**Trailed folding flail mower: product brief**

**Who and why**
- Parks departments, orchard owners and contractors cut large, uneven areas with one mid-size tractor. They need a wide cut and must drive between sites on public roads.

**Work**
- Cut at least 4.3 m wide on level ground, with no uncut strip, straight ahead or in turns.
- Cut grass and stems up to 20 mm thick.
- Cutting height adjustable from 30 mm or lower to 130 mm or higher.
- Follow uneven ground across the whole width, at every cutting height.
- Outdoor use in wet grass, dust and stones.

**Road**
- Folded: at most 3.0 m wide and 3.4 m high, with at least 200 mm under the machine at any cutting height.
- Rear lights and slow-vehicle signs.

**The tractor (given)**
- 60 kW at 540 rpm through a 1 3/8 in, 6-spline shaft to ISO 500. The tractor's shaft has its own slip clutch and overrun.
- Clevis hitch for a 50 mm ring eye (ISO 5692), 375 to 475 mm above the ground. The machine must tow level on all of them.
- Up to three double-acting hydraulic services, 180 bar, ½ in couplers to ISO 7241-A.
- 12 V, 7-pin socket to ISO 1724.

**Limits**
- At most 2,500 kg.
- Stands safely when unhitched.
- Drive parts guarded; thrown objects held to ISO 17101-2.

**Business**
- 60 machines a year.
- Middle of the market: price matters, but buyers pay for a machine that lasts and can be repaired.
- Processes and suppliers are open.

**Design reasoning**

## A 4.3 m cut that leaves no strips

A rotor needs an end plate and a bearing at each end, so its outer flails stop about 35 mm inside the plate. Two bodies side by side therefore leave at least 70 mm uncut between them. This settles the layout.

| Choice | Option | At the brief's limits | Result |
|---|---|---|---|
| Bodies | Two halves in one row | 2.15 m each; 70 mm or more uncut in the middle | loses |
| | Three in one row | two such strips | loses |
| | Two wings ahead of the axle, one body behind | cuts overlap | chosen |
| Cutting height | Bodies held by the chassis | one wheel 65 mm up drops the far end of a 4.3 m cut by 38 mm, more than a 30 mm cut | loses |
| | Each body on its own roller | follows the ground | chosen |
| Drive to the wings | Hydraulic motors | 37 kW for both wings / 18 MPa = 123 l/min, a flow that the brief does not promise | loses |
| | Gearbox fixed on the chassis | its jointed shaft must bend through the whole fold | loses |
| | Gearbox on the arm, at the fold axis | shaft angle stays the same | chosen |

The wing bodies are 1,615 mm long and the rear body 2,220 mm. The rear cut reaches 1,075 mm from the centre and the wing cuts start at 850 mm, so they overlap by 225 mm. The wing rotors lie 820 mm ahead of the axle and the rear rotor 815 mm behind it. In a turn they run on nearly the same arcs, and the overlap stays.

## Taking 60 kW past a hinge

60 kW at 540 rpm is 1,060 Nm. The central shaft takes all of it at its front splines. Counting only their 26.6 mm core, the shear is 16 × 1,060,000 / (π × 26.6³) = 287 MPa, so the shaft is quenched and tempered 42CrMo4, which yields at about 650 / √3 = 375 MPa in shear, or 1,385 Nm. The slip clutch's setting must be asked of the buyer, and fatigue at the splines worked out.

- Two banded belts run from the central shaft to the wing gearboxes on equal 250 mm pulleys. A wing carries 48 of 156 flails, so its share is 48/156 × 60 = 18.5 kW.
- Each gearbox lies 3 mm below its fold axis. The belt centres grow only 3 mm at full fold, where the drive is stopped.
- A telescopic shaft with two joints, each at 11°, runs to the wing. A third shaft drives the rear body's gearbox.
- The gearboxes step up 1:3, and belts on 200 and 150 mm pulleys drive the rotors: 540 × 3 × 200/150 = 2,160 rpm. At 220 mm radius the tips run at 49.8 m/s.

The rear linkage sits 185 mm right of centre. On the centreline, its tower plates would stand in the path of the rear drive shaft.

## Cutting, and riding on the ground

Flails 60 mm wide stand at 32 mm pitch on the wings and 35 mm on the rear, so their tracks overlap. Each swings on a 20 mm hardened shank and can yield to a stone. Rubber flaps close the front and back of each hood.

The rollers hang on adjuster plates with a 200 mm arm. Six lock holes give cuts of 25, 50, 80, 105, 130 and 150 mm. Skids run 16 mm below the flail tips.

## Folding and lifting

Each wing hangs on a two-beam arm, hinged on two 30 mm pins, that swings from 15° down to 91° up. A 63 mm ram at 180 bar gives 56 kN. Its shortest lever is 140 mm, so it makes at least 7.8 kNm. A wing of about 530 kg needs an estimated 5.8 kNm. On the road a ratchet strap ties the arms together.

The rear body hangs on a four-bar linkage with 488 mm lower links. Their 35° upward swing lifts it 290 mm, nearly level, and a link is pinned in for the road.

## Towing level and standing alone

The drawbar turns on two pins, 1,400 mm behind the eye, and is propped by two threaded links. A tilt of 4° each way moves the eye by 98 mm and needs 23 mm of link travel each way.

For parking there are two 600 kg screw jacks and wheel chocks. The raised wings alone put 2 × 530 × 820 / 1,330 = 650 kg on the jacks.

## What 60 a year allows

Sixty a year does not pay for press tools. Nearly everything is laser-cut plate, bent sheet and sawn tube, welded in jigs. The flails are the exception: 156 × 60 = 9,360 a year justify a forging die.

| Pieces | Material | Process | What it asks of the shape |
|---|---|---|---|
| Chassis, arms, hoods, linkage | mostly S355; S235 for some bent parts | laser, press brake, MIG, powder coat | stock thicknesses, room for weld beads, masked bores |
| Guards and covers | mostly S235, 3 mm | laser, press brake | flanges long enough to bend, holes clear of bends |
| Rotors and rollers | S355 tube, discs, turned ends | sawn, turned, welded; rotors balanced | discs and collars that bear on sawn tube ends |
| Flails | 42CrMo4 | drop forged, hardened, edge ground | draft, blunt forged edge |
| Upper shafts, roller stubs | C45 | turned; splines and keyways milled on the shafts | round-ended keyways |
| Central shaft, pins | 42CrMo4 | turned; shaft splined | locking grooves on the shaft |
| Skids | 450 HB wear plate | cut, bent, countersunk | screw holes clear of the bend |
| Flaps | rubber | cut from sheet | holes clear of edges |

Gearboxes, jointed shafts, rams, belts, pulleys, bearings, wheels, jacks, the eye and lamps are bought. The wheels are rated 1,400 kg each.

## Order of assembly

1. Weld and coat the frames.
2. Fit the drawbar, jacks and central shaft with its rear bearing.
3. Build each body: rotor, upper shaft, belt, flaps, roller, skids, guards.
4. Pin on the arms with their gearboxes and rams.
5. Lay on the main belts from the front, then push on the shafts and hang the wings.
6. Bolt on the front bearing stand. It is removable so that a belt can be changed.
7. Hang the rear linkage and body, then fit covers and wheels.

## Check against the brief

| Target | Verdict |
|---|---|
| Cut 4.3 m | met: 4.79 m |
| No uncut strip | met: 225 mm overlap on level ground; it runs out once a wing rises about 17° |
| Height 30 to 130 mm | met: 25 to 150 mm |
| Follow the ground at every height | missed: a wing's outer end can drop 3.6° relative to its arm at the 80 mm cut, and not at all at 150 mm; the rear body rises and falls, but tilts sideways only with the chassis. The arms' stops on the inner side of the body pivots must let the wings drop further, by an angle to be worked out against the room under the arm and the 3.0 m folded width. The rear body needs a lengthwise pivot at its headstock, locked level for the road, which adds weight |
| 20 mm stems; wear in wet grass, dust and stones; ISO 17101-2 | to be tested |
| Folded width 3.0 m | met: 2.69 m at the 80 mm setting, 2.83 m at 150 mm |
| Folded height 3.4 m | met: 3.03 m |
| 200 mm under the machine | met: about 230 mm at the 150 mm setting |
| Lights and signs | met: two rear lamps, two markers, triangle, speed disc |
| Tractor shaft, couplers, socket | met at the machine's end: 1 3/8 in 6-spline shaft, six ½ in couplers for three rams, 7-pin socket; the hoses and the lighting lead to the tractor are still to be added |
| 180 bar | met for the wings: 7.8 against 5.8 kNm; rear lift to be tested |
| Hitch 375 to 475 mm | met: 337 to 533 mm, with links that have the 23 mm travel; the eye is bored 50 mm, but its wear pad leaves 44 mm, so the clevis pin's size must be asked of the buyer, and the pad left out if the pin is too thick for it |
| 2,500 kg | met as drawn: about 2,200 kg; to be added up again with the changes named here |
| Stands unhitched | jacks and chocks fitted; to be tested |
| Guarded drive | covers, cones and shields fitted; to be tested |
| Middle price; lasts, can be repaired | not costed, quotes needed; flails, skids, flaps and belts can be changed, but bearing life and weld fatigue are to be worked out |

Three weak spots remain:

- **Main belts.** They are good for an estimated 21 kW against 18.5 kW, which leaves too little for shocks: the usual factor of 1.2 for hammer mills already asks for 22 kW. Larger pulleys must go in, with more room under the cover.
- **Weld between chassis web and front beam.** It carries an estimated 160 MPa under the machine's own weight. It needs a load test, but bumps on the road can double the stress to 320 MPa, close to the 355 MPa yield of S355, and a weld tires at far less. So a gusset must first tie the web to the beam's underside, its size worked out for road fatigue; it adds a little weight.
- **Wing shafts.** When a body rocks, the two joint angles differ and the speed pulses. At the full 10° upward rock they are about 10° and 20°, and the speed swings by about 4.5% each way. The load on joints, gearbox and belts must be worked out before release; if it is too high, the shaft's layout must change.

## Front weld, ground following and main belts hold up release

The model that follows has none of these changes yet: its front weld is as weak as stated, its bodies follow the ground only in part, and its main belts lack reserve. All three hold up release, the weld because the drawbar pulls through it on public roads, the bodies because the brief's target is missed, the belts because the machine must last.

design.py (build123d, millimetres) builds the pieces and their assembly, and ends with product, the parts list, where each made piece names the folder of its shop programs. Part 1 of 4:

FILE: design.py
"""Trailed folding flail mower: two wing bodies and a rear body on a two-wheel chassis."""
from collections import defaultdict
from contextlib import contextmanager
from math import asin, cos, degrees, dist, pi, radians, sin, sqrt, tan

from build123d import *

# x to the right, y forward from the axle, z up.

# Cutting bodies; (y, z) from the rotor axis
ROTOR_Z, WING_Y, REAR_Y = 300, 820, -815
WING_END, WING_LONG, REAR_LONG = 2430, 1615, 2220  # over the end plates
END_T, COVER_T, GUARD_T = 8, 4, 3
HOOD_TOP, HOOD_FLAT, HOOD_HALF, HOOD_T = 275, 130, 352, 4
HOOD_LIP = HOOD_TOP - (HOOD_HALF - HOOD_FLAT)  # where the 45 degree slopes end
TUBE, TUBE_Y, TUBE_Z, TUBE_OUT = 60, 310, 225, 8  # square tubes, set on edge
CLAMP_BOLT, CLAMP_GAP, CLAMP_T, CLAMP_BLOCK_T = 84, 4, 8, 25
FLAP_Z, FLAP_T, FLAP_HIGH, STRIP_T, STRIP_HIGH = 25, 6, 185, 5, 44
FRONT_FLAP_HIGH = 180  # as long as it can be and still swing clear of the flails when the crop pushes it back
FLAP_BOLTS = {WING_LONG: 7, REAR_LONG: 8}
LINER_PADS = {WING_LONG: (220, 540, 850, 1045, 1390), REAR_LONG: (215, 530, 850, 1040, 1365, 1690, 2010)}
RIB_AT = {WING_LONG: 895, REAR_LONG: 825}  # from the drive end
UPPER_Z, GUARD_DEEP, POST_Z = 394, 130, 160
STAND_AT, STAND_TO_END = {WING_LONG: 610, REAR_LONG: 210}, 105  # the upper shaft's inner bearing, from the drive end
GUARD_HALF, GUARD_TOP, GUARD_LONG, GUARD_BOLTS, GUARD_BOLT_Z = 125, 530, 877, (-380, 0, 380), 291
BELT_GUARD = [(-60, 527), (-144, 450), (-144, -45), (-55, -135)]  # the rear half
NIPPLES, GUARD_TAB_Z = [(-134, 395), (-134, 425)], 340
SKID, SKID_TAIL = [(400, -70), (250, -220), (32, -220)], -22
CARRIER_T, SKID_T, SKID_OUT, SKID_BOLTS, SKID_SINK = 6, 10, 23, {0: (30, 150), 1: (160,)}, 22.4  # the sole runs 16 below the flail tips
# Rotor and roller
ROTOR_D, ROTOR_WALL, ROTOR_GAP, DISC_D, DISC_T = 139.7, 8, 25, 130, 20
FLAILS, ROTOR_LUG_T, LUG_GAP, END_TRACK, LUG_R, TIP_R = {WING_LONG: 48, REAR_LONG: 60}, 8, 12, 65, 100, 220
LUG_ANGLES = (30, 270, 150, 210, 90, 330)  # each six flails balance in force and in couple
FLAIL_T, FLAIL_W, FLAIL_EYE, FLAIL_SHANK, SCOOP_T, SCOOP_ANGLE, FLAIL_BEVEL, FLAIL_DRAFT = 10, 60, 21, 20, 9, 45, 35, 3.5
FLAIL_EDGE = (14, LUG_R - TIP_R)  # (y, z) from its bolt
TUBE_PLAY, WINDOW_PLAY, WINDOW_UP = 2.4, 1.4, 0.6  # for raw tube to EN 10219, inside and outside; a tube lies on the lower edge of its window
ROLLER_D, ROLLER_WALL, ROLLER_GAP, ROLLER_SEAT, ROLLER_SEAL, ROLLER_COLLAR, ROLLER_END = 152.4, 5, 40, 23, 8, 32, 42
CUT_HEIGHTS, HEIGHT_SWING = (25, 50, 80, 105, 130, 150), (-18, 39.5)  # the swing with the lock bolts out; the holes lie from -16 to 22
ADJUSTER_PIVOT, ADJUSTER_ARM, ADJUSTER_LOCK, ADJUSTER_T = (-60, -175), 200, (-240, -116), 10
# Drive
SHAFT_D, STUB_D = 40, 50
KEYS = {SHAFT_D: (12, 8, 5, 40), STUB_D: (14, 9, 5.5, 80)}  # wide, high, sunk, long; DIN 6885 A
SPLINE_D, SPLINE_W, SPLINE_FLOOR, SPLINE_LONG, SPLINE_CUTTER = 34.8, 8.6, 12.6, 70, 10  # PTO 1 3/8 in, 6 splines, ISO 500
SPLINE_PILOT, LOCK_AT, LOCK_ROOT, LOCK_R = 29.6, 38, 29.4, 6.8  # a hub's bore, and the groove that a yoke locks in; ISO 500-3 type 1
BEARING_BOLTS, BEARING_BOLT, BEARING_FLANGE, BEARING_HIGH, BEARING_GRUB = 102, 14, 16, 51.2, 43  # UCF208
GROOVE_PITCH, GROOVE_EDGE, GROOVE_TOP, GROOVE_DEEP, GROOVE_ANGLE, GROOVE_OVER = 19, 12.5, 16.3, 17.5, 38, 3.5  # SPB, ISO 4183
GROOVE_ROOT = GROOVE_TOP - 2 * GROOVE_DEEP * tan(radians(GROOVE_ANGLE / 2))
UPPER_PULLEY, ROTOR_PULLEY, MAIN_PULLEY = 200, 150, 250
TAPER_BUSH = {2517: (86, 45), 3020: (108, 51), 3535: (127, 89)}  # across, long
PULLEY_AT, SHAFT_END = 56, 119  # from the end plate
DRIVE_Z, GEAR_X, GEAR_Z, REAR_GEAR_X, GEAR_RATIO = 880, 432, 892, 120, 3
GEAR_DROP = 3  # a wing gearbox lies under the fold axis, so that once drawn outward it keeps its belt tight as the wing rises
SLACK, ROTOR_TAKE_UP, MAIN_TAKE_UP = 25, 20, 12  # a shaft's travel to lay its belt on, and to tighten it
TENSION_AT, TENSION_T, TENSION_DEEP = (120, -88), 15, 50  # the screw that draws a wing gearbox out: its head, (x, z) from the through shaft
LIFTER_OUT, LIFTER_T = 13, 15  # the screw that pushes an upper bearing up
GEAR_BOX, GEAR_BOLTS, GEAR_IN, GEAR_OUT = (180, 140, 218), (90, 70), 205, 180
GEAR_NOSE = GEAR_OUT - SPLINE_LONG - 4
CENTRE_FROM, CENTRE_LONG, BELT_Y, REAR_STAND_Y, FRONT_STAND_Y, FRONT_STAND_T = 675, 510, 900, 800, 1033, 12
STAND_BOLTS = [(x, y) for x in (-100, 100) for y in (1112, 1152)]  # the front stand comes off, and the main belts with it
YOKE, TELESCOPE = 50, (890, 1290)  # a shaft's end to the middle of its joint; joint to joint
# Chassis
DECK_Z, DECK_T, DECK_HALF, DECK_REAR, DECK_FRONT, APRON_ANGLE, APRON_FOOT = 720, 8, 520, 335, 1275, 60, 338
WHEEL_R, RIM_R, WHEEL_X, WHEEL_W, AXLE_HALF, BEAM = 355, 152, 995, 340, 830, 100
AXLE_FLANGE, AXLE_FLANGE_T, STUB_FLANGE_T, STUB_BOLTS = 170, 20, 16, 124
COVER_Z, COVER_HALF, COVER_REAR, COVER_FRONT, COVER_BOLT = 1045, 190, 412, 835, (55, 760)
BELT_COVER = [(585, DECK_Z), (585, 950), (520, 1033), (420, COVER_Z)]  # (x, z), the right half
BELT_COVER_Y, COVER_TAB, GEAR_NOTCH = (893, FRONT_STAND_Y), (135, 1062), 126 + 2 * MAIN_TAKE_UP
HANDLE_SPAN, JACK_X, JACK_TOP, JACK_SWING = 116, 495, 1075, (-45.5, 215.5)
JACK_PIVOT_Z, JACK_PIN, JACK_HEAD, JACK_TRAVEL, JACK_PLATE, JACK_BRACKET_T = DECK_Z - DECK_T - BEAM / 2, (55, 105), 240, 350, 10, 15
PIN_D, BOSS_D, BUSH_D, BUSH_LONG, LUG_T, FLAG_T, FLAG_REACH, WIDE_GAP, NARROW_GAP = 30, 60, 36, 30, 12, 8, 42, 116, 40
PIN_HOLE, BOSS_HOLE = PIN_D + 0.3, BOSS_D + 0.4  # bushed pivots
TOP_GAP, TOP_PIN, TOP_HOLE = 53, 25.4, 25.7  # upper hitch point, category 2, ISO 730
PIN_GAPS = {"Long": WIDE_GAP, "Short": NARROW_GAP, "Lift": TOP_GAP}
# Drawbar
DRAW_X, DRAW_PIVOT, DRAW_NOSE, DRAW_TOP, EYE_REACH = 200, (1290, 435), 2435, 485, 230
LINK_TOP, LINK_FOOT, LINK_FOOT_X, REST_T, REST_LEAN, REST_SWING, GUIDE_AT = (1315, 790), (1905, 535), 38.5, 10, 6, (0, 104), (160, 1590)
GUIDE_D, GUIDE_STEM, GUIDE_R, GUIDE_PITCH, GUIDE_TURNS = 12, 470, 50, 24, 1.75
EYE_SCREWS = [(x, z) for x in (-60, 60) for z in (-60, 0, 60)]
# Wing arms; (x, z) from the arm pivot
ARM_PIVOT = GEAR_X, GEAR_Z + GEAR_DROP  # an arm carries its gearbox and folds close to the through shaft, so the belt and the jointed shaft hardly feel the fold
ARM_TOP, ARM_W, ARM_T, FOLD, ROCK = 75, 64, 8, (-15, 91), (-3.6, 10)
CRADLE_FROM, CRADLE_T, CRADLE_FOOT, CRADLE_RIB_Y, CRADLE_SECTION, CRADLE_AT = -95, 12, -157, 58, (60, 40, 5), (245, -112)  # under the gearbox, from its through shaft
BODY_PIVOT, STOP_DROP, CLAMP_X, LOCK_BAR = (1103, -184), 71, 210, (100, 100)
RAM_BASE, RAM_PIN, RAM_Y, HOOP_X, BRIDGE_X, STRAP_X = (178, -156), (807, 22), 375, 456, 936, (215, 870)
# Rear linkage; (y, z)
HEAD_X, LINK_HALF, LIFT = 185, 380, (-12, 35)
LOWER_FRONT, LOWER_REAR, UPPER_FRONT, UPPER_REAR = (160, 535), (-322, 462), (100, 1085), (-385, 1025)
CROSS_TUBE, TIE_TUBE, STAY_BOLT, STAY_KNEE, STAY_LEAN = (-65, 535), (-190, 485), (-645, 1025), (-1062, 903), 21
LIFT_BASE, LIFT_PIN = (560, 550), (215, 385)
LEG_TOP, LEG_SLOPE, STOW_Z, STOW_T, TRANSPORT_LINK, SIGN_BOLTS, TRIANGLE_DROP = 905, 42, 755, 25, 300, (85, 245), 215
LAMP_AT, LAMP_Y, MARKER_AT, MARKER_BOLTS = (-76, 690), -1075, (45, 585), (-14, 14)  # (x from the end plate, z)
HEXAGON = {8: (13, 5.3, 9.5), 10: (16, 6.4, 11.4), 12: (18, 7.5, 14.4), 16: (24, 10, 19.6), 20: (30, 12.5, 24)}  # flats, head, lock nut
FLANGE_HEAD = {12: (26.6, 16, 11.5), 14: (30, 21, 12.8)}  # flange, flats, head; DIN 6921
TAPPED, CENTRE_DEEP = 3, 7  # depth of a shaft's end thread, in diameters, and of a 60 degree centre hole
LOW = (Align.CENTER, Align.CENTER, Align.MIN)


def swung(point, angle, about=(0, 0)):
    """A point of a plane, turned anticlockwise."""
    x, y, a = point[0] - about[0], point[1] - about[1], radians(angle)
    return about[0] + x * cos(a) - y * sin(a), about[1] + x * sin(a) + y * cos(a)


def moved(point, by):
    return (point[0] + by[0], point[1] + by[1], *point[2:])


def between(a, b, share):
    return a[0] + share * (b[0] - a[0]), a[1] + share * (b[1] - a[1])


def mirrored(half):
    """One half of an outline, followed by the other."""
    return [*half, *[(-p[0], *p[1:]) for p in reversed(half) if p[0]]]


def oblong(width, height, radius=None, at=(0, 0)):
    return [(at[0] + i * width / 2, at[1] + j * height / 2, *[radius] * bool(radius)) for i, j in ((-1, -1), (1, -1), (1, 1), (-1, 1))]


def spaced(half, count):
    return [half * (2 * i / (count - 1) - 1) for i in range(count)]


def outline(points):
    """A polygon; a corner's third number is its radius."""
    with BuildSketch() as sketch:
        Polygon(*[p[:2] for p in points], align=None)
        for x, y, radius in (p for p in points if len(p) == 3):
            fillet(sketch.vertices().sort_by_distance((x, y, 0))[0], radius)
    return sketch.sketch


def openings(cuts):
    """Holes (x, y, d), slots (x, y, d, length, angle) and windows [corners]."""
    with BuildSketch() as sketch:
        for cut in cuts:
            if isinstance(cut, list):
                add(outline(cut))
            else:
                with Locations(cut[:2]):
                    Circle(cut[2] / 2) if len(cut) == 3 else SlotOverall(cut[3], cut[2], rotation=cut[4])
    return sketch.sketch


def plate(thick, points, *cuts):
    """A flat plate, centred on z = 0."""
    with BuildPart() as part:
        with BuildSketch(Plane.XY.offset(-thick / 2)):
            add(outline(points))
            if cuts:
                add(openings(cuts), mode=Mode.SUBTRACT)
        extrude(amount=thick, dir=(0, 0, 1))
    return part.part


def leg(path, i):
    """The face of a bent plate's leg: x along it from its start, y across the width, z out of the metal."""
    way = (Vector(path[i + 1]) - Vector(path[i])).normalized()
    return Plane(Vector(path[i]), way, (way.Y, -way.X, 0))


def inset(path, thick):
    """The path's other face, on its left."""
    normals = [-leg(path, i).z_dir for i in range(len(path) - 1)]
    pairs = zip(normals[:1] + normals, normals + normals[-1:])
    return [tuple(Vector(p) + (a + b) * thick / (1 + a.dot(b)))[:2] for p, (a, b) in zip(path, pairs)]


def folded(thick, radius, path, width, cuts=None):
    """A bent plate: the metal lies left of the path, its width is centred on z = 0; cuts by leg."""
    near, far = list(path), inset(path, thick)
    for i in range(1, len(path) - 1):
        inward = leg(path, i - 1).x_dir.cross(leg(path, i).x_dir).Z > 0
        near[i], far[i] = (*near[i], radius + thick * inward), (*far[i], radius + thick * (not inward))
    with BuildPart() as part:
        add(plate(width, near + far[::-1]))
        for i, shapes in (cuts or {}).items():
            with BuildSketch(leg(path, i)):
                add(openings(shapes))
            extrude(amount=radius + thick, both=True, mode=Mode.SUBTRACT)
    return part.part


def turned(*profile):
    """A solid of revolution about z, from (radius, z) corners."""
    with BuildPart() as part:
        with BuildSketch(Plane.XZ):
            add(outline(profile))
        revolve(axis=Axis.Z)
    return part.part


def stepped(steps, edge=1.5):
    """The (radius, z) contour of a shaft of (diameter, length) steps, chamfered at both ends."""
    points, z = [], 0
    for d, length in steps:
        points += [(d / 2, z), (d / 2, z + length)]
        z += length
    (r0, _), (r1, _) = points[0], points[-1]
    return [(r0 - edge, 0), (r0, edge), *points[1:-1], (r1, z - edge), (r1 - edge, z)]


def shaft(steps, bore=0, tap=0, centre=False):
    """A turned piece from z = 0 up: hollow, or with a thread or a centre hole in its upper end."""
    contour = stepped(steps)
    end, deep = contour[-1][1], TAPPED * tap
    inside = [(tap / 2, end), (tap / 2, end - deep), (0, end - deep)] if tap else [(bore / 2, end)]
    if centre:
        inside = [(CENTRE_DEEP * tan(radians(30)), end), (0, end - CENTRE_DEEP)]
    return turned((bore / 2, 0), *contour, *inside)


def pipe(d, wall, length):
    with BuildPart() as part:
        Cylinder(d / 2, length)
        if wall:
            Cylinder(d / 2 - wall, length, mode=Mode.SUBTRACT)
    return part.part


def box_tube(w, h, wall, length, holes=()):
    """Hollow section along z, with cross holes (z, d) along y."""
    with BuildPart() as part:
        add(plate(length, oblong(w, h, 2 * wall), oblong(w - 2 * wall, h - 2 * wall, wall)))
        for z, d in holes:
            with Locations((0, 0, z)):
                Cylinder(d / 2, h, rotation=(90, 0, 0), mode=Mode.SUBTRACT)
    return part.part


def spline_section():
    with BuildSketch() as section:
        Circle(SPLINE_D / 2)
        with BuildSketch(mode=Mode.INTERSECT):
            Circle(SPLINE_PILOT / 2 - 0.2)
            with PolarLocations(0, 3):
                Rectangle(2 * SPLINE_D, SPLINE_W)
    return section.sketch


def spline_hole():
    """The corners of a hub's 1 3/8 in splined bore."""
    half, tip = SPLINE_W / 2 + 0.05, SPLINE_D / 2 + 0.1
    root = sqrt((SPLINE_PILOT / 2) ** 2 - half**2)
    return [swung(p, a) for a in range(0, 360, 60) for p in ((root, -half), (tip, -half), (tip, half), (root, half), swung((SPLINE_PILOT / 2, 0), 30))]


def lock_groove(z):
    return Pos(Z=z) * Torus(LOCK_ROOT / 2 + LOCK_R, LOCK_R, mode=Mode.PRIVATE)


def splined(blank, *ends):
    """A locking groove turned, and six splines milled, on the ends (z) of a shaft."""
    with BuildPart() as part:
        add(blank)
        for z in ends:
            add(lock_groove(abs(z - LOCK_AT)), mode=Mode.SUBTRACT)
            for angle in range(0, 360, 60):
                with BuildSketch(Plane.YZ.rotated((0, 0, angle)).offset(SPLINE_FLOOR)):
                    with Locations(*[(side * (SPLINE_W + SPLINE_CUTTER) / 2, z) for side in (-1, 1)]):
                        SlotCenterToCenter(2 * SPLINE_LONG, SPLINE_CUTTER, rotation=90)
                extrude(amount=SHAFT_D, mode=Mode.SUBTRACT)
    return part.part


def keyed(blank, z, d=SHAFT_D):
    """A keyseat on the +x side of a shaft, with its middle at z."""
    wide, high, sunk, long = KEYS[d]
    with BuildPart() as part:
        add(blank)
        with BuildSketch(Plane.YZ.offset(d / 2 - sunk)):
            with Locations((0, z)):
                SlotOverall(long, wide, rotation=90)
        extrude(amount=high, mode=Mode.SUBTRACT)
    return part.part


def bearing_holes(z=0):
    return [(*p, BEARING_BOLT + 1.5) for p in oblong(BEARING_BOLTS, BEARING_BOLTS, at=(0, z))]


def upper_slots():
    """For an upper bearing and its shaft, which rise as the belt is tightened."""
    return [(x, z + (ROTOR_TAKE_UP - SLACK) / 2, d, d + SLACK + ROTOR_TAKE_UP, 90) for x, z, d in (*bearing_holes(UPPER_Z), (0, UPPER_Z, 50))]


def pin_holes(at, flag):
    """For a pin, and tapped for the bolt of its flag, which points at that angle."""
    return (*at, PIN_HOLE), (*moved(at, swung((FLAG_REACH, 0), flag)), 10)


# ---------------------------------------------------------------- cutting bodies
HOOD = mirrored([(HOOD_HALF, -10), (HOOD_HALF, HOOD_LIP), (HOOD_FLAT, HOOD_TOP)])
SHAFT_GUARD = mirrored([(GUARD_HALF, HOOD_TOP), (GUARD_HALF, 485), (58, GUARD_TOP)])
BODY_TUBE, TUBE_EDGE = (TUBE, TUBE, 5), TUBE / sqrt(2)
THROAT, WELD_NUT_HOLE = STUB_D / 2 + 2, 14.8  # half of the slot that the rotor is lifted in through; DIN 929 M12


def flap_bolts(long):
    return spaced(long / 2 - 35, FLAP_BOLTS[long])


def hood(long, top=()):
    """The drive end is at +z."""
    lips = {0: [(FLAP_Z + 10, x, 11) for x in flap_bolts(long)], 4: [(HOOD_LIP - FLAP_Z, x, 11) for x in flap_bolts(long)]}
    lifter = (HOOD_FLAT, long / 2 - STAND_AT[long] + END_T + LIFTER_OUT, 14)
    return folded(HOOD_T, 8, HOOD, long - 2 * END_T, lips | {2: [lifter, *top]})


def make_wing_hood():
    return hood(WING_LONG)


def make_rear_hood():
    return hood(REAR_LONG, [(HOOD_FLAT - y, x, 13.5) for x, y in oblong(*GEAR_BOLTS, at=(REAR_GEAR_X, 0))])


def end_plate(crown, *cuts):
    front = [(-THROAT, SKID[2][1]), (-THROAT, THROAT, THROAT - 1), (THROAT, THROAT, THROAT - 1), (THROAT, SKID[2][1]), (*SKID[1], 14), (408, -62, 8),
             (405, 95, 15), (362, 150, 30), (378, 232, 15), (308, 300, 15)]
    rear = [(-308, 300, 15), (-378, 228, 12), (-314, 162, 15), (-314, 122, 20), (-380, 70, 15), (-380, -50, 15), (-350, -80, 15), (-285, -70, 25),
            (-250, -140, 15), (-200, -142, 20), (-110, SKID[2][1], 20)]
    tubes = [[(*moved(swung(p[:2], 45), (y, TUBE_Z + WINDOW_UP * sqrt(2))), 10) for p in oblong(TUBE + WINDOW_PLAY, TUBE + WINDOW_PLAY)] for y in (-TUBE_Y, TUBE_Y)]
    lifting = [(y, 260, 42) for y in (-195, 195)]
    return plate(END_T, front + crown + rear, *tubes, *lifting, *bearing_holes(), (*ADJUSTER_PIVOT, 16.3), (*ADJUSTER_LOCK, WELD_NUT_HOLE),
                 (-347, -50, 12), (-190, 85, 12), (-285, 55, 22), *cuts)


def make_drive_end_plate():
    return end_plate(mirrored([(215, 300, 40), (160, 350, 60), (160, 455, 20), (65, 540, 20)]), *upper_slots(), *[(*p, 6) for p in NIPPLES])


def make_idle_end_plate():
    return end_plate(mirrored([(160, 300, 30), (125, HOOD_TOP + 8, 30)]))


def make_wing_tube():
    return box_tube(*BODY_TUBE, WING_LONG + 2 * TUBE_OUT)


def make_rear_tube():
    return box_tube(*BODY_TUBE, REAR_LONG + 2 * TUBE_OUT)


def make_rib():
    """Between a tube's flat and the hood; origin on the tube's axis, x along the hood."""
    hood_at = (TUBE_Y + TUBE_Z - HOOD_TOP - HOOD_FLAT) / sqrt(2)
    return plate(6, mirrored([(30, -TUBE / 2), (65, 8 - hood_at), (65, -hood_at)]))


def make_liner_pad():
    return plate(5, oblong(80, 32, 3), (0, 0, 12))


def make_bearing_stand():
    return plate(END_T, mirrored([(100, HOOD_TOP), (78, UPPER_Z + 98, 15)]), *upper_slots())


def make_bearing_plate():
    """Its tongue shuts the end plate's slot down to the skid."""
    return plate(COVER_T, mirrored([(THROAT + 2, SKID[2][1], 5), (THROAT + 2, -128), (68, -80, 10), (68, 68, 10)]), *bearing_holes(), (0, 0, STUB_D + 4))


def make_lifter_block():
    return plate(LIFTER_T, [(-LIFTER_OUT, -25), (19, -25, 8), (19, 25, 8), (-LIFTER_OUT, 25)], (0, 0, 12))


def make_gearbox_pad():
    return plate(UPPER_Z - GEAR_BOX[2] / 2 - HOOD_TOP, oblong(200, 220, 10), *[(*p, 13.5) for p in oblong(*GEAR_BOLTS)])


def make_guard_rail():
    return plate(8, oblong(GUARD_LONG - 60, 2 * (GUARD_BOLT_Z - HOOD_TOP)), *[(x, 0, 8) for x in GUARD_BOLTS])


GUARD_POST = [(22, GUARD_DEEP - GUARD_T)]


def make_guard_post():
    return shaft(GUARD_POST, tap=10)


def make_guard_tab():
    return plate(6, oblong(24, 40))  # keeps the belt guard from turning on its bolt

def make_shaft_guard():
    holes = {0: [(GUARD_BOLT_Z - HOOD_TOP, x, 9) for x in GUARD_BOLTS], 4: [(SHAFT_GUARD[4][1] - GUARD_BOLT_Z, x, 9) for x in GUARD_BOLTS],
             2: [(SHAFT_GUARD[2][0], x, 9) for x in spaced(HANDLE_SPAN / 2, 2)]}
    return folded(GUARD_T, 4, SHAFT_GUARD, GUARD_LONG, holes)


def make_guard_end():
    """Shuts the rear shaft guard round the gearbox's nose; the cross shaft's forks pass through its hole."""
    return plate(END_T, [(*p, 4) if p[1] > UPPER_Z else p for p in inset(SHAFT_GUARD, GUARD_T + 2)], (0, UPPER_Z, 98))


def make_belt_guard_band():
    path = [(0, BELT_GUARD[0][1]), *BELT_GUARD, (0, BELT_GUARD[-1][1])]
    vents = [(165 + 22 * i, 0, 8, 115, 45) for i in range(6)]
    notches = [oblong(2 * THROAT + 7, 2 * COVER_T + 1, at=(-BELT_GUARD[-1][0], z)) for z in spaced((GUARD_DEEP - GUARD_T) / 2, 2)]  # for the bearing plate, and to drain
    return folded(GUARD_T, 4, path, GUARD_DEEP - GUARD_T, {2: [*vents, (410, 0, 10, 32, 0)], 4: notches})


def make_belt_guard_face():
    return plate(GUARD_T, mirrored([(*p, 7) for p in BELT_GUARD]), (0, POST_Z, 11), (92, POST_Z, 10))


def skid_plate(thick, radius, path):
    shift = {0: 0, 1: SKID[1][0] - path[1][0]}
    return folded(thick, radius, path, 62, {i: [(s - shift[i], 0, 11) for s in row] for i, row in SKID_BOLTS.items()})


def skid_screws():
    """On the sole, with z pointing at the ground."""
    return [Location(leg(SKID, i)) * Pos(s, 0, -CARRIER_T - SKID_T) * Rot(X=180) for i, row in SKID_BOLTS.items() for s in row]


def skid_blank():
    nose, knee, (_, z) = inset(SKID, CARRIER_T)
    return skid_plate(SKID_T, 14 + CARRIER_T, [nose, knee, (SKID_TAIL, z)])


def make_skid_carrier():
    return skid_plate(CARRIER_T, 14, SKID)


def make_skid():
    with BuildPart() as skid:
        add(skid_blank())
        with Locations(*skid_screws()):
            CounterSinkHole(5.5, SKID_SINK / 2, SKID_T, 90)  # ISO 10642 M10
    return skid.part


def flap(long, thick, high):
    return plate(thick, oblong(long - 2 * END_T - 8, high, 3, (0, (STRIP_HIGH - high) / 2)), *[(x, 0, 11) for x in flap_bolts(long)])


def make_wing_flap():
    return flap(WING_LONG, FLAP_T, FLAP_HIGH)


def make_rear_flap():
    return flap(REAR_LONG, FLAP_T, FLAP_HIGH)


def make_wing_front_flap():
    return flap(WING_LONG, FLAP_T, FRONT_FLAP_HIGH)


def make_rear_front_flap():
    return flap(REAR_LONG, FLAP_T, FRONT_FLAP_HIGH)


def make_wing_strip():
    return flap(WING_LONG, STRIP_T, STRIP_HIGH)


def make_rear_strip():
    return flap(REAR_LONG, STRIP_T, STRIP_HIGH)


ROTOR_PIPE = {long: (ROTOR_D, ROTOR_WALL, long - 2 * (ROTOR_GAP + DISC_T)) for long in FLAILS}
ROLLER_PIPE = {long: (ROLLER_D, ROLLER_WALL, long - 2 * (ROLLER_GAP + ROLLER_COLLAR)) for long in FLAILS}


def make_wing_rotor_tube():
    return pipe(*ROTOR_PIPE[WING_LONG])


def make_rear_rotor_tube():
    return pipe(*ROTOR_PIPE[REAR_LONG])


def make_rotor_disc():
    """It lies on the tube's sawn end, so the raw bore needs no fit."""
    return pipe(DISC_D, (DISC_D - STUB_D - 0.3) / 2, DISC_T)


STUB_IN, STUB_OUT = ROTOR_GAP + DISC_T + 15, COVER_T + 2  # the thick part, each way from the end plate's face
DRIVE_STUB = [(STUB_D, STUB_IN + STUB_OUT), (SHAFT_D, SHAFT_END - STUB_OUT)]
IDLE_STUB = [(STUB_D, STUB_IN + STUB_OUT - 3), (SHAFT_D, 55)]  # its shoulder stands 3 off the bearing, for the welded length
KEY_BACK = 23  # from a shaft's end to the middle of its key
DRIVE_KEY, CENTRE_KEY = STUB_IN + SHAFT_END - KEY_BACK, BELT_Y + TAPER_BUSH[3535][1] / 2 - CENTRE_FROM


def make_drive_stub():
    return keyed(shaft(DRIVE_STUB, centre=True), DRIVE_KEY)


def make_idle_stub():
    return shaft(IDLE_STUB, centre=True)


def lug(hole):
    return plate(ROTOR_LUG_T, [(40, -30), (LUG_R + 20, -20, 17), (LUG_R + 20, 20, 17), (40, 30)], (0, 0, ROTOR_D + 0.1), (LUG_R, 0, hole + 0.3))


def make_rotor_lug():
    """Clamped between a flail bolt's shoulder and its nut."""
    return lug(12)


def make_shank_lug():
    return lug(FLAIL_SHANK)


def flail_forging():
    """Scoop flail with a slotted eye: the bolt lies along x, and the scoop hangs below it and looks along y."""
    toe, land = (moved(FLAIL_EDGE, swung((1.5, -deep), -SCOOP_ANGLE)) for deep in (0, 3.5))  # the edge is forged blunt
    heel = moved(land, swung(((3.5 - SCOOP_T) / tan(radians(FLAIL_BEVEL)), 3.5 - SCOOP_T), -SCOOP_ANGLE))
    face = [(-3, -45), (-3, toe[1] + (toe[0] + 3) * tan(radians(SCOOP_ANGLE))), toe]
    back = inset(face, -SCOOP_T)
    slot = (0, -3.5, FLAIL_SHANK + 1, FLAIL_SHANK + 7, 90)
    with BuildPart() as flail:
        with BuildSketch(Plane.YZ):
            add(outline([face[0], (*face[1], 12), toe, land, heel, (*back[1], 12 + SCOOP_T), back[0]]))
        extrude(amount=FLAIL_W / 2, both=True, taper=FLAIL_DRAFT)
        with BuildSketch(Plane.XZ):
            add(outline(mirrored([(FLAIL_W / 2, -130), (FLAIL_W / 2, -98), (2, -50)])))
        extrude(amount=FLAIL_W, both=True, mode=Mode.INTERSECT)
        with BuildSketch(Plane.YZ):
            add(outline([*mirrored([(FLAIL_EYE, -20, 40), (FLAIL_EYE, FLAIL_EYE, FLAIL_EYE - 1)]), (-15, -62, 40), (-8, -92), (9, -62, 40)]))
            add(openings([slot]), mode=Mode.SUBTRACT)
        extrude(amount=FLAIL_T / 2, both=True, taper=2 * FLAIL_DRAFT)
    return flail.part


def make_flail():
    with BuildPart() as flail:
        add(flail_forging())
        split(bisect_by=Plane((0, *FLAIL_EDGE), z_dir=(0, *swung((0, 1), FLAIL_BEVEL - SCOOP_ANGLE))))  # the ground bevel
    return flail.part


def make_wing_roller_tube():
    return pipe(*ROLLER_PIPE[WING_LONG])


def make_rear_roller_tube():
    return pipe(*ROLLER_PIPE[REAR_LONG])


PRESS = 0.015
ROLLER_PLUG = [(ROLLER_D - 2 * ROLLER_WALL - TUBE_PLAY, ROLLER_END - ROLLER_COLLAR), (148, ROLLER_COLLAR)]  # the tube is welded against its collar
ROLLER_FLOOR = ROLLER_END - ROLLER_SEAL - ROLLER_SEAT
ROLLER_BORE = [(37, ROLLER_END), (72 / 2 - PRESS, ROLLER_END - 2), (72 / 2 - PRESS, ROLLER_FLOOR), (32, ROLLER_FLOOR), (32, 0)]  # bearing 2207, N7, and its seal
ROLLER_STUB = [(35 - PRESS, ROLLER_SEAT), (45, ROLLER_SEAL + ROLLER_GAP), (30, ADJUSTER_T - 1)]  # the standing ring slides on, g6


def make_roller_end():
    return turned(*stepped(ROLLER_PLUG), *ROLLER_BORE)


def make_roller_stub():
    return shaft(ROLLER_STUB, tap=16)


def adjuster_angle(height):
    return degrees(asin((TIP_R + height - ROLLER_D / 2 + ADJUSTER_PIVOT[1]) / ADJUSTER_ARM))


ROLLER_AT = moved(ADJUSTER_PIVOT, swung((-ADJUSTER_ARM, 0), adjuster_angle(ROTOR_Z - TIP_R)))


def make_roller_adjuster():
    locks = [(*swung(ADJUSTER_LOCK, adjuster_angle(ROTOR_Z - TIP_R) - adjuster_angle(h), ADJUSTER_PIVOT), 13.5) for h in CUT_HEIGHTS]
    return plate(ADJUSTER_T, [(-36, -200, 22), (-36, -150, 22), (-172, -122, 30), (-196, -24, 14), (-290, -90, 80), (-345, -215, 60), (-300, -292, 45), (-200, -288, 60)],
                 (*ADJUSTER_PIVOT, 16.3), (*ROLLER_AT, 30.3), *locks, oblong(26, 26, 3, (-160, -185)))


def make_roller_washer():
    return pipe(80, 31.25, 6)


UPPER_LONG = {long: SHAFT_END + stand + STAND_TO_END for long, stand in STAND_AT.items()}
UPPER_SHAFT = {long: [(SPLINE_D, SPLINE_LONG + 8), (SHAFT_D, length - SPLINE_LONG - 8)] for long, length in UPPER_LONG.items()}
SHOULDERS = REAR_STAND_Y - 2 - CENTRE_FROM, FRONT_STAND_Y + FRONT_STAND_T + 2 - CENTRE_FROM  # against the two bearings, which take the tractor shaft's push and pull
CENTRE_SHAFT = [(SPLINE_D, SPLINE_LONG + 6), (SHAFT_D, SHOULDERS[0] - SPLINE_LONG - 6), (STUB_D, SHOULDERS[1] - SHOULDERS[0]),
                (SHAFT_D, CENTRE_LONG - SHOULDERS[1] - SPLINE_LONG - 6), (SPLINE_D, SPLINE_LONG + 6)]


def upper_shaft(long):
    return splined(keyed(shaft(UPPER_SHAFT[long]), UPPER_LONG[long] - KEY_BACK), 0)


def make_wing_upper_shaft():
    return upper_shaft(WING_LONG)


def make_rear_upper_shaft():
    return upper_shaft(REAR_LONG)


def make_centre_shaft():
    return splined(keyed(shaft(CENTRE_SHAFT), CENTRE_KEY, STUB_D), 0, CENTRE_LONG)


def make_saddle():
    """The upper half of a clamp round a body tube; origin on the tube's axis."""
    knee = TUBE_EDGE - CLAMP_GAP
    return folded(CLAMP_T, 10, mirrored([(-100, CLAMP_GAP), (-knee, CLAMP_GAP), (0, TUBE_EDGE)]), 120, {0: [(100 - CLAMP_BOLT, 0, 13.5)], 3: [(CLAMP_BOLT - knee, 0, 13.5)]})


CLAMP_EAR = 22


def clamp_blank():
    ear = -CLAMP_GAP - CLAMP_EAR
    half = [(TUBE_EDGE - CLAMP_GAP, -CLAMP_GAP), (CLAMP_BOLT + 15, -CLAMP_GAP), (CLAMP_BOLT + 15, ear, 5), (CLAMP_BOLT - 12, ear), (20, -95, 15)]
    return plate(CLAMP_BLOCK_T, mirrored([(0, -TUBE_EDGE, 6), *half]))


def make_clamp_block():
    """The lower half stands on edge, so that it bears its bolts' full preload."""
    with BuildPart() as block:
        add(clamp_blank())
        with Locations(*[(x, -CLAMP_GAP, 0) for x in spaced(CLAMP_BOLT, 2)]):
            Cylinder(6, CLAMP_EAR, align=LOW, rotation=(90, 0, 0), mode=Mode.SUBTRACT)
    return block.part


def on_saddle(y):
    """The corners of a plate's edge that stands on a saddle."""
    top, ridge = ROTOR_Z + TUBE_Z + CLAMP_GAP + CLAMP_T, ROTOR_Z + TUBE_Z + TUBE_EDGE + CLAMP_T * sqrt(2)
    return [(y - ridge + top, top, 11), (y, ridge), (y + ridge - top, top, 11)]


SADDLE_Z = on_saddle(0)[0][1]


def make_bracket_plate():
    foot = SADDLE_Z - ARM_PIVOT[1] - BODY_PIVOT[1]
    return plate(LUG_T, mirrored([(0, 62, 50), (275, -100, 35), (275, foot), (145, foot), (130, -100, 50)]), *pin_holes((0, 0), -90))


def make_stop_plate():
    return plate(LUG_T, oblong(60, WIDE_GAP))


def make_lamp_bracket():
    (x, z), top = LAMP_AT, ROTOR_Z + 300
    return plate(6, [(x - 60, top, 8), (0, top), (0, top - 45, 5), (80, top - 45, 10), (80, top + 25, 10), (x + 65, top + 40, 10), (x + 55, z + 25, 15), (x - 55, z + 25, 15)],
                 (x - 30, z, 9), (x + 30, z, 9), *[(*moved(MARKER_AT, (0, z)), 9) for z in MARKER_BOLTS])


# ---------------------------------------------------------------- chassis
def apron(z):
    """A point of the sloping rear face."""
    return DECK_REAR - (DECK_Z - z) / tan(radians(APRON_ANGLE)), z


DECK = [(DECK_FRONT, DECK_Z), (DECK_REAR, DECK_Z), apron(APRON_FOOT), (BEAM / 2, APRON_FOOT)]
AXLE_TOP, DECK_UNDER, BLOCK_AT, HOSE_HOLE = WHEEL_R + BEAM / 2, DECK_Z - DECK_T, (1258, 535), (423, 550)
CROSS_Y, CROSS_DEEP, WEB_T = (RAM_Y + (NARROW_GAP + LUG_T) / 2, *[WING_Y - TUBE_Y + y for y in spaced((WIDE_GAP + LUG_T) / 2, 2)]), 120, 10  # under the lugs
CROSS_END = [(DECK_HALF - 50, DECK_UNDER - CROSS_DEEP, 20), (DECK_HALF, DECK_UNDER - 50, 20)]  # (x, z)


def make_deck():
    flat, slope, wide = DECK_FRONT - DECK_REAR, dist(DECK[1], DECK[2]), 700
    cradles = [oblong(2 * CRADLE_RIB_Y + 20, 200, 8, (DECK_FRONT - WING_Y, s * (GEAR_X + 113))) for s in (-1, 1)]  # they dip through here
    stand = [(DECK_FRONT - y, x, 13.5) for x, y in STAND_BOLTS]
    (rear, front), end = [DECK_FRONT - y for y in BELT_COVER_Y], BELT_COVER[0][0]
    floor = [(front, DECK_HALF, 4), (front, end, 4), (rear, end, 4), (rear, DECK_HALF, 4)]  # shuts the belt cover's ends from below
    edge = [(-20, wide + 9), (-20, DECK_HALF), *floor, (flat + 20, DECK_HALF), (flat + 20, wide + 9)]
    sides = [[(u, s * x, *radius) for u, x, *radius in edge] for s in (-1, 1)]
    corners = [[(-20, s * DECK_HALF), (40, s * DECK_HALF), (245, s * wide), (245, s * (wide + 9)), (-20, s * (wide + 9))] for s in (-1, 1)]
    lever = oblong(400, 124, 10, (slope, HEAD_X))  # the lift lever swings through here
    return folded(DECK_T, 18, DECK, 2 * wide, {0: cradles + stand + sides, 1: [*corners, lever], 2: [oblong(160, 124, at=(60, HEAD_X))]})


def make_chassis_web():
    _, knee, foot, _ = inset(DECK, DECK_T)
    front, slots = DECK_FRONT - BEAM, [oblong(LUG_T + 0.3, CROSS_DEEP, at=(y, DECK_UNDER)) for y in CROSS_Y]
    return plate(WEB_T, [(*knee, 20), foot, (240, foot[1], 30), (560, 545, 200), (front, DECK_UNDER - BEAM), (front, DECK_UNDER)], (*HOSE_HOLE, 56), *slots)


def make_cross_plate():
    foot = DECK_UNDER - CROSS_DEEP
    slots = [oblong(WEB_T + 0.3, CROSS_DEEP, at=(x, foot)) for x in spaced(GEAR_X, 2)]
    return plate(LUG_T, mirrored([*CROSS_END, (DECK_HALF, DECK_UNDER)]), *slots)


AXLE_BEAM = BEAM, BEAM, 6, 2 * AXLE_HALF
FRONT_BEAM = BEAM, BEAM, 6, 2 * DECK_HALF + 20, [(z, 20.5) for z in spaced(JACK_X, 2)]


def make_axle_beam():
    return box_tube(*AXLE_BEAM)


def make_axle_flange():
    return plate(AXLE_FLANGE_T, oblong(AXLE_FLANGE, AXLE_FLANGE, 20), *[(*p, 16) for p in oblong(STUB_BOLTS, STUB_BOLTS)], (0, 0, 40))


def make_front_beam():
    return box_tube(*FRONT_BEAM)


def make_apron_rib():
    return plate(10, [DECK[1], (260, 735, 40), (10, AXLE_TOP), (BEAM / 2, AXLE_TOP), (BEAM / 2, APRON_FOOT), (*DECK[2], 20)])


def make_arm_lug():
    foot = DECK_Z - ARM_PIVOT[1]
    return plate(LUG_T, [(-95, foot), (84, foot), (60, 0, 60), (25, 58, 40), (-45, 45, 35), (-70, -5, 20), (-115, 25, 20), (-150, -10, 22), (-100, -85, 60)],
                 *pin_holes((0, 0), -90), (-112, -12, 26))


def make_ram_lug():
    foot = DECK_Z - ARM_PIVOT[1]
    return plate(LUG_T, [(0, foot), (DECK_HALF - ARM_PIVOT[0], foot), (DECK_HALF - ARM_PIVOT[0], foot - 50), (218, -198, 35), (218, -115, 35), (120, -123, 40)],
                 *pin_holes(RAM_BASE, 180))


def make_ram_gusset():
    """Backs the rear ram lug, under the deck's bend, as a cross plate backs the front one."""
    web, top = GEAR_X + WEB_T / 2, DECK_UNDER - 1.5
    return plate(LUG_T, [(web, DECK_UNDER - CROSS_DEEP), *CROSS_END, (DECK_HALF, top), (web, top)])


def make_link_lug():
    return plate(LUG_T, [apron(625), (130, 585, 40), (95, 430, 60), (95, 350), apron(350)], *pin_holes(LOWER_FRONT, -110))


def make_lift_lug():  # from the last cross plate to the front beam
    (y, z), rear, front, foot = LIFT_BASE, CROSS_Y[-1] + LUG_T / 2, DECK_FRONT - BEAM, DECK_UNDER - CROSS_DEEP
    return plate(LUG_T, [(y - 40, foot, 30), (y - 40, z - 40, 30), (y + 80, z - 40, 40), (y + 240, DECK_UNDER - 80, 100), (front, DECK_UNDER - 80), (front, DECK_UNDER),
                         (rear, DECK_UNDER), (rear, foot)], *pin_holes(LIFT_BASE, 0))


def make_tower_plate():
    return plate(LUG_T, [(50, 1075, 35), (85, 1135, 30), (135, 1120, 40), (300, 925, 60), (400, 830, 20), (400, DECK_Z), DECK[1], apron(590), (235, 595), (190, 830, 400)],
                 (*UPPER_FRONT, TOP_HOLE), (222, 878, TOP_HOLE))


def make_cheek_plate():
    under = DECK_Z - DECK_T - BEAM
    return plate(LUG_T, [(DECK_FRONT, DECK_Z), (1215, DECK_Z), (1285, 830, 30), (1345, 830, 28), (1345, 385, 40), (1240, 385, 40), (1190, under), (DECK_FRONT, under)],
                 *pin_holes(DRAW_PIVOT, 90), *pin_holes(LINK_TOP, -90))


def make_coupler_hanger():
    return plate(8, oblong(280, 50, at=(0, DECK_UNDER - BEAM - 25)), *[(x, BLOCK_AT[1] + 50, 9) for x in BLOCK_BOLTS])


def make_rear_stand():
    top = COVER_Z - GUARD_T
    path = [(REAR_STAND_Y + 8, DECK_Z), (REAR_STAND_Y + 8, top), (REAR_STAND_Y - 70, top)]
    bearing = [(y - DECK_Z, x, d) for x, y, d in (*bearing_holes(DRIVE_Z), (0, DRIVE_Z, 60))]
    return folded(8, 10, path, 180, {0: bearing, 1: [(REAR_STAND_Y + 8 - COVER_BOLT[1], x, 8) for x in spaced(COVER_BOLT[0], 2)]})


def make_stand_rib():
    return plate(8, [(REAR_STAND_Y, DECK_Z), (REAR_STAND_Y, DRIVE_Z + 70), (REAR_STAND_Y - 15, DRIVE_Z + 70), (REAR_STAND_Y - 90, DECK_Z + 15), (REAR_STAND_Y - 90, DECK_Z)])


INPUT_CONE_BOLT, REAR_CONE_BOLT, BLOCK_BOLTS, COVER_HOLE = 108, 76, (-110, 110), (825, 925, 72)

def make_front_stand():
    top, half = COVER_TAB[1] + 18, 160
    tapped = [(s * x, z, 8) for s in (-1, 1) for x, z in ((INPUT_CONE_BOLT, DRIVE_Z), COVER_TAB)]
    holes = [(top - z, x, d) for x, z, d in (*bearing_holes(DRIVE_Z), (0, DRIVE_Z, 60), *tapped)]
    notch = [(0, -115), (top - DRIVE_Z - 130, -80, 20), (top - DRIVE_Z - 130, 80, 20), (0, 115)]
    path = [(FRONT_STAND_Y, top), (FRONT_STAND_Y, DECK_Z), (STAND_BOLTS[-1][1] + 22, DECK_Z)]
    return folded(FRONT_STAND_T, 24, path, 2 * half, {0: [*holes, notch], 1: [(y - FRONT_STAND_Y, x, 13.5) for x, y in STAND_BOLTS]})


CENTRE_COVER = [(COVER_FRONT, COVER_Z), (500, COVER_Z), (COVER_REAR, 950), (COVER_REAR, DECK_Z)]
COVER_HANDLE_Y, BELT_HANDLE_AT = 620, (280, 935)


def make_centre_cover():
    top = [(COVER_FRONT - y, s * x, 9) for s in (-1, 1) for x, y in (COVER_BOLT, (HANDLE_SPAN / 2, COVER_HANDLE_Y))]
    notch = oblong(240, 104, 45, (dist(*CENTRE_COVER[1:3]) + 75, 24))
    return folded(GUARD_T, 4, CENTRE_COVER, 2 * (COVER_HALF - GUARD_T), {0: top, 1: [notch], 2: [oblong(300, 104, at=(150, 24))]})


def make_centre_cover_side():
    under = (COVER_FRONT, COVER_Z - GUARD_T - 1)
    return plate(GUARD_T, [CENTRE_COVER[0], *[(*p, 7) for p in CENTRE_COVER[1:3]], CENTRE_COVER[3], (BELT_COVER_Y[0] - 1, DECK_Z), (BELT_COVER_Y[0] - 1, under[1]), under], COVER_HOLE)


def make_belt_cover():
    """Its z = 0 lies over the belts' rear wall; the top reaches back to the centre cover."""
    path, (rear, front) = mirrored(BELT_COVER), BELT_COVER_Y
    wide, top = front - rear, BELT_COVER[3][0]
    vents = [(dist(*path[1:3]) / 2, -wide / 2 - 24 * i, 9, 66, 25) for i in range(-2, 3)]
    handles = [(top + s * BELT_HANDLE_AT[0] + x, rear - BELT_HANDLE_AT[1], 9) for s in (-1, 1) for x in spaced(HANDLE_SPAN / 2, 2)]
    with BuildPart() as cover:
        add(folded(GUARD_T, 4, path, 2 * wide, {1: vents, 5: vents, 3: handles}))
        split(bisect_by=Plane.XY, keep=Keep.BOTTOM)
        with BuildSketch(leg(path, 3)):
            add(outline([(12, 0), (top - COVER_HALF, rear - COVER_FRONT), (top + COVER_HALF, rear - COVER_FRONT), (2 * top - 12, 0)]))
        extrude(amount=-GUARD_T)
    return cover.part


def belt_cover_wall(*notches):
    edge = inset(mirrored(BELT_COVER), GUARD_T)
    return plate(GUARD_T, [edge[0], *[(*p, 4) for p in edge[1:-1]], edge[-1]], *[(x, DECK_Z, d, 2 * (z - DECK_Z) + d, 90) for x, z, d in notches])


def make_belt_cover_rear():
    return belt_cover_wall((0, DRIVE_Z, 100), *[(x, ARM_PIVOT[1], GEAR_NOTCH) for x in spaced(GEAR_X, 2)])


def make_notch_plate():
    """Stands on the deck and shuts the belt cover's notch under a wing gearbox; origin on the fold axis."""
    return plate(GUARD_T, mirrored([(GEAR_NOTCH / 2 - 2, DECK_Z - ARM_PIVOT[1]), (GEAR_NOTCH / 2 - 2, -60, 4)]), (0, 0, GEAR_NOTCH + 10))


def make_belt_cover_front():
    return belt_cover_wall((0, DRIVE_Z, 180))


def make_cover_tab():
    return plate(GUARD_T, mirrored([(45, COVER_Z), (14, COVER_TAB[1] + 20, 10)]), (0, COVER_TAB[1], 9))


def make_jack_bracket():
    """Origin on the jack's pivot; its pin goes in on the inner side."""
    x, z = JACK_PIN
    return plate(JACK_BRACKET_T, oblong(x + 60, 2 * z + 54, 20, (5 - x / 2, 0)), (0, 0, 20.5), (-x, z, 20.5))


CHOCK_FOOT, CHOCK_WIDE, CHOCK_HALF, CHOCK_HOLE, CHOCK_EAR, CHOCK_AT = 75, 94, 98.5, 78, 108, (-630, 12)


def make_chock_holder():
    return folded(4, 4, mirrored([(-CHOCK_HALF, CHOCK_EAR), (-CHOCK_HALF, 0)]), CHOCK_FOOT, {0: [(CHOCK_EAR - 4 - CHOCK_HOLE, 0, 21)], 2: [(CHOCK_HOLE + 4, 0, 21)]})


LONG_PIN, SHORT_PIN, LIFT_RAM_PIN = [[(PIN_D, gap + 2 * LUG_T + FLAG_T + 8)] for gap in PIN_GAPS.values()]
LONG_BOSS, SHORT_BOSS = [[(BOSS_D, gap - 2)] for gap in (WIDE_GAP, NARROW_GAP)]


def make_long_pin():
    return shaft(LONG_PIN)


def make_short_pin():
    return shaft(SHORT_PIN)


def make_lift_pin():
    return shaft(LIFT_RAM_PIN)


def make_pin_flag():
    return plate(FLAG_T, [(-27, -34, 24), (FLAG_REACH + 16, -12, 12), (FLAG_REACH + 16, 12, 12), (-27, 34, 24)], (0, 0, PIN_D + 0.2), (FLAG_REACH, 0, 11))


def make_long_boss():
    return shaft(LONG_BOSS, BUSH_D)


def make_short_boss():
    return shaft(SHORT_BOSS, BUSH_D)


def make_rest_boss():
    return make_short_boss()


# ---------------------------------------------------------------- drawbar
DRAW_SIDE = [(DRAW_X + 5, DRAW_PIVOT[0] - 45), (DRAW_X + 5, DRAW_PIVOT[0] + 95), (42, DRAW_NOSE)]  # (x, y)
GUIDE_BOLTS = [(GUIDE_AT[0] - 18, GUIDE_AT[1] + y) for y in (-32, 32)]


def make_drawbar_side():
    return folded(10, 14, DRAW_SIDE, 2 * (DRAW_TOP - DRAW_PIVOT[1]), {0: [(45, 0, BOSS_HOLE)]})


def drawbar_plate(*cuts):
    _, knee, nose = inset(DRAW_SIDE, 10)
    return plate(8, mirrored([tuple(Vector(knee) + leg(DRAW_SIDE, 1).x_dir * 5)[:2], nose, (nose[0], DRAW_NOSE)]), *cuts)


def make_drawbar_top():
    return drawbar_plate(*[(*p, 8) for p in GUIDE_BOLTS])


def make_drawbar_bottom():
    return drawbar_plate()


def make_drawbar_flange():
    return plate(25, oblong(170, 170, 15), *[(*p, 16) for p in EYE_SCREWS])


def make_nose_rib():
    return plate(20, [(0, 0), (0, 30), (-190, 30, 10), (-200, 0)])


def make_chain_lug():
    """Under the nose, for the shackle of the safety chain."""
    return plate(15, [(0, 0), (-150, 0), (-110, -72, 30), (-45, -72, 30), (0, -30)], (-75, -36, 30))


def make_drawbar_lug():
    y, z = LINK_FOOT
    return plate(LUG_T, [(y - 28, DRAW_TOP), (y - 28, z + 40, 25), (y + 60, z + 40, 40), (y + 200, DRAW_TOP + 8), (y + 200, DRAW_TOP)], *pin_holes(LINK_FOOT, 0))


def make_shaft_rest():
    """Its tail stands on the drawbar; origin level with the pin."""
    tail = (LINK_FOOT[1] - DRAW_TOP - (BOSS_D / 2 + REST_T) * sin(radians(REST_LEAN))) / cos(radians(REST_LEAN))
    return plate(REST_T, mirrored([(18, -tail), (18, 60, 100), (74, 470, 3), (64, 470, 3), (50, 345, 45)]))


def make_guide_foot():
    return plate(6, oblong(50, 96, 8, (GUIDE_AT[0] - 10, GUIDE_AT[1])), *[(*p, 9) for p in GUIDE_BOLTS])


def make_hose_guide():
    with BuildPart() as guide:
        with BuildLine() as path:
            edge = Line((0, 0, 0), (0, 0, GUIDE_STEM - 0.2))
            for turn in (i / 16 + 0.0006 for i in range(int(16 * GUIDE_TURNS) + 1)):
                x, z = swung((0, GUIDE_STEM), -360 * turn, (GUIDE_R, GUIDE_STEM))
                edge = TangentArc(edge @ 1, (x, GUIDE_PITCH * turn, z), tangent=edge % 1)
        with BuildSketch():
            Circle(GUIDE_D / 2)
        sweep(path=path.wire())
    return guide.part


# ---------------------------------------------------------------- wing arms
ARM_KNEE, ARM_BACK, ARM_BELLY = (1036, ARM_TOP), [(180, 38), (730, ARM_TOP)], [(190, -145), (880, -45)]
ARM_TOE = moved(BODY_PIVOT, swung((222, -STOP_DROP + 6), ROCK[1]))
LOCK_ROD = 25, 0, ARM_W + 6
ARM_INNER = TUBE_Y - ARM_W / 2  # from the middle to a beam


def make_arm_side():
    sole = [moved(BODY_PIVOT, swung((x, -STOP_DROP), a)) for x, a in ((220, ROCK[1]), (125, ROCK[1]), (-125, ROCK[0]), (-170, ROCK[0]))]
    return plate(ARM_T, [(-58, -58, 50), (-58, 58, 50), (52, 64, 30), (76, 128, 20), (128, 126, 22), (*ARM_BACK[0], 30), (*ARM_BACK[1], 26), (*ARM_KNEE, 26), ARM_TOE, *sole,
                         (941, -222, 10), (1012, -180, 40), (1010, -60, 70), (*ARM_BELLY[1], 100), (*ARM_BELLY[0], 60), (60, -70, 60)],
                 (0, 0, BOSS_HOLE), (*BODY_PIVOT, BOSS_HOLE), (*LOCK_BAR, 25.3))


def make_arm_top():
    return folded(ARM_T, 18, [between(ARM_KNEE, ARM_TOE, 0.9), ARM_KNEE, ARM_BACK[1], between(*ARM_BACK, 0.06)], ARM_W - 2 * ARM_T)


def make_arm_bottom():
    return plate(ARM_T, oblong(dist(*ARM_BELLY), ARM_W - 2 * ARM_T))


def make_lock_bar():
    return pipe(*LOCK_ROD)


BRIDGE = mirrored([(-TUBE_Y - ARM_W / 2 + 6, ARM_TOP), (-245, 166)])


def make_bridge_web():
    windows = [[(s * 110, 135, 4), (s * 235, 135, 6), (s * 245, 70, 5)] for s in (-1, 1)]
    return plate(ARM_T, mirrored([(0, 125, 500), (-225, 45, 110), (-255, -25), (-ARM_INNER, -25), (-ARM_INNER, ARM_TOP), BRIDGE[0], (*BRIDGE[1], 14)]), *windows)


def make_bridge_cap():
    return folded(6, 14, BRIDGE, 86)


def make_hoop():
    return plate(10, mirrored([(140, 90, 60), (255, -15), (ARM_INNER, -15), (ARM_INNER, 40), (165, 135, 50)]))


CRADLE_TUBE, CRADLE_TOP, CRADLE_TO = (*CRADLE_SECTION, 2 * ARM_INNER), -GEAR_BOX[2] / 2, CRADLE_AT[0] - CRADLE_SECTION[0] / 2


def make_cradle_tube():
    return box_tube(*CRADLE_TUBE)


def make_cradle_plate():
    slots = [(x + (MAIN_TAKE_UP - SLACK) / 2, y, 13.5, 13.5 + SLACK + MAIN_TAKE_UP, 0) for x, y in oblong(*GEAR_BOLTS)]  # for the belt's tension
    half = GEAR_BOX[1] / 2
    return plate(CRADLE_T, [(CRADLE_FROM, -half, 8), (CRADLE_TO, -half), (CRADLE_TO, half), (CRADLE_FROM, half, 8)], *slots)


def make_cradle_rib():
    top, under, end = CRADLE_TOP - CRADLE_T, CRADLE_AT[1] - CRADLE_SECTION[1] / 2, CRADLE_TO + CRADLE_SECTION[0] - 10
    return plate(10, [(CRADLE_FROM + 10, top), (CRADLE_FROM + 10, top - 10), (0, CRADLE_FOOT, 100), (CRADLE_TO, CRADLE_FOOT, 100), (end, under - 10), (end, under), (CRADLE_TO, under), (CRADLE_TO, top)])
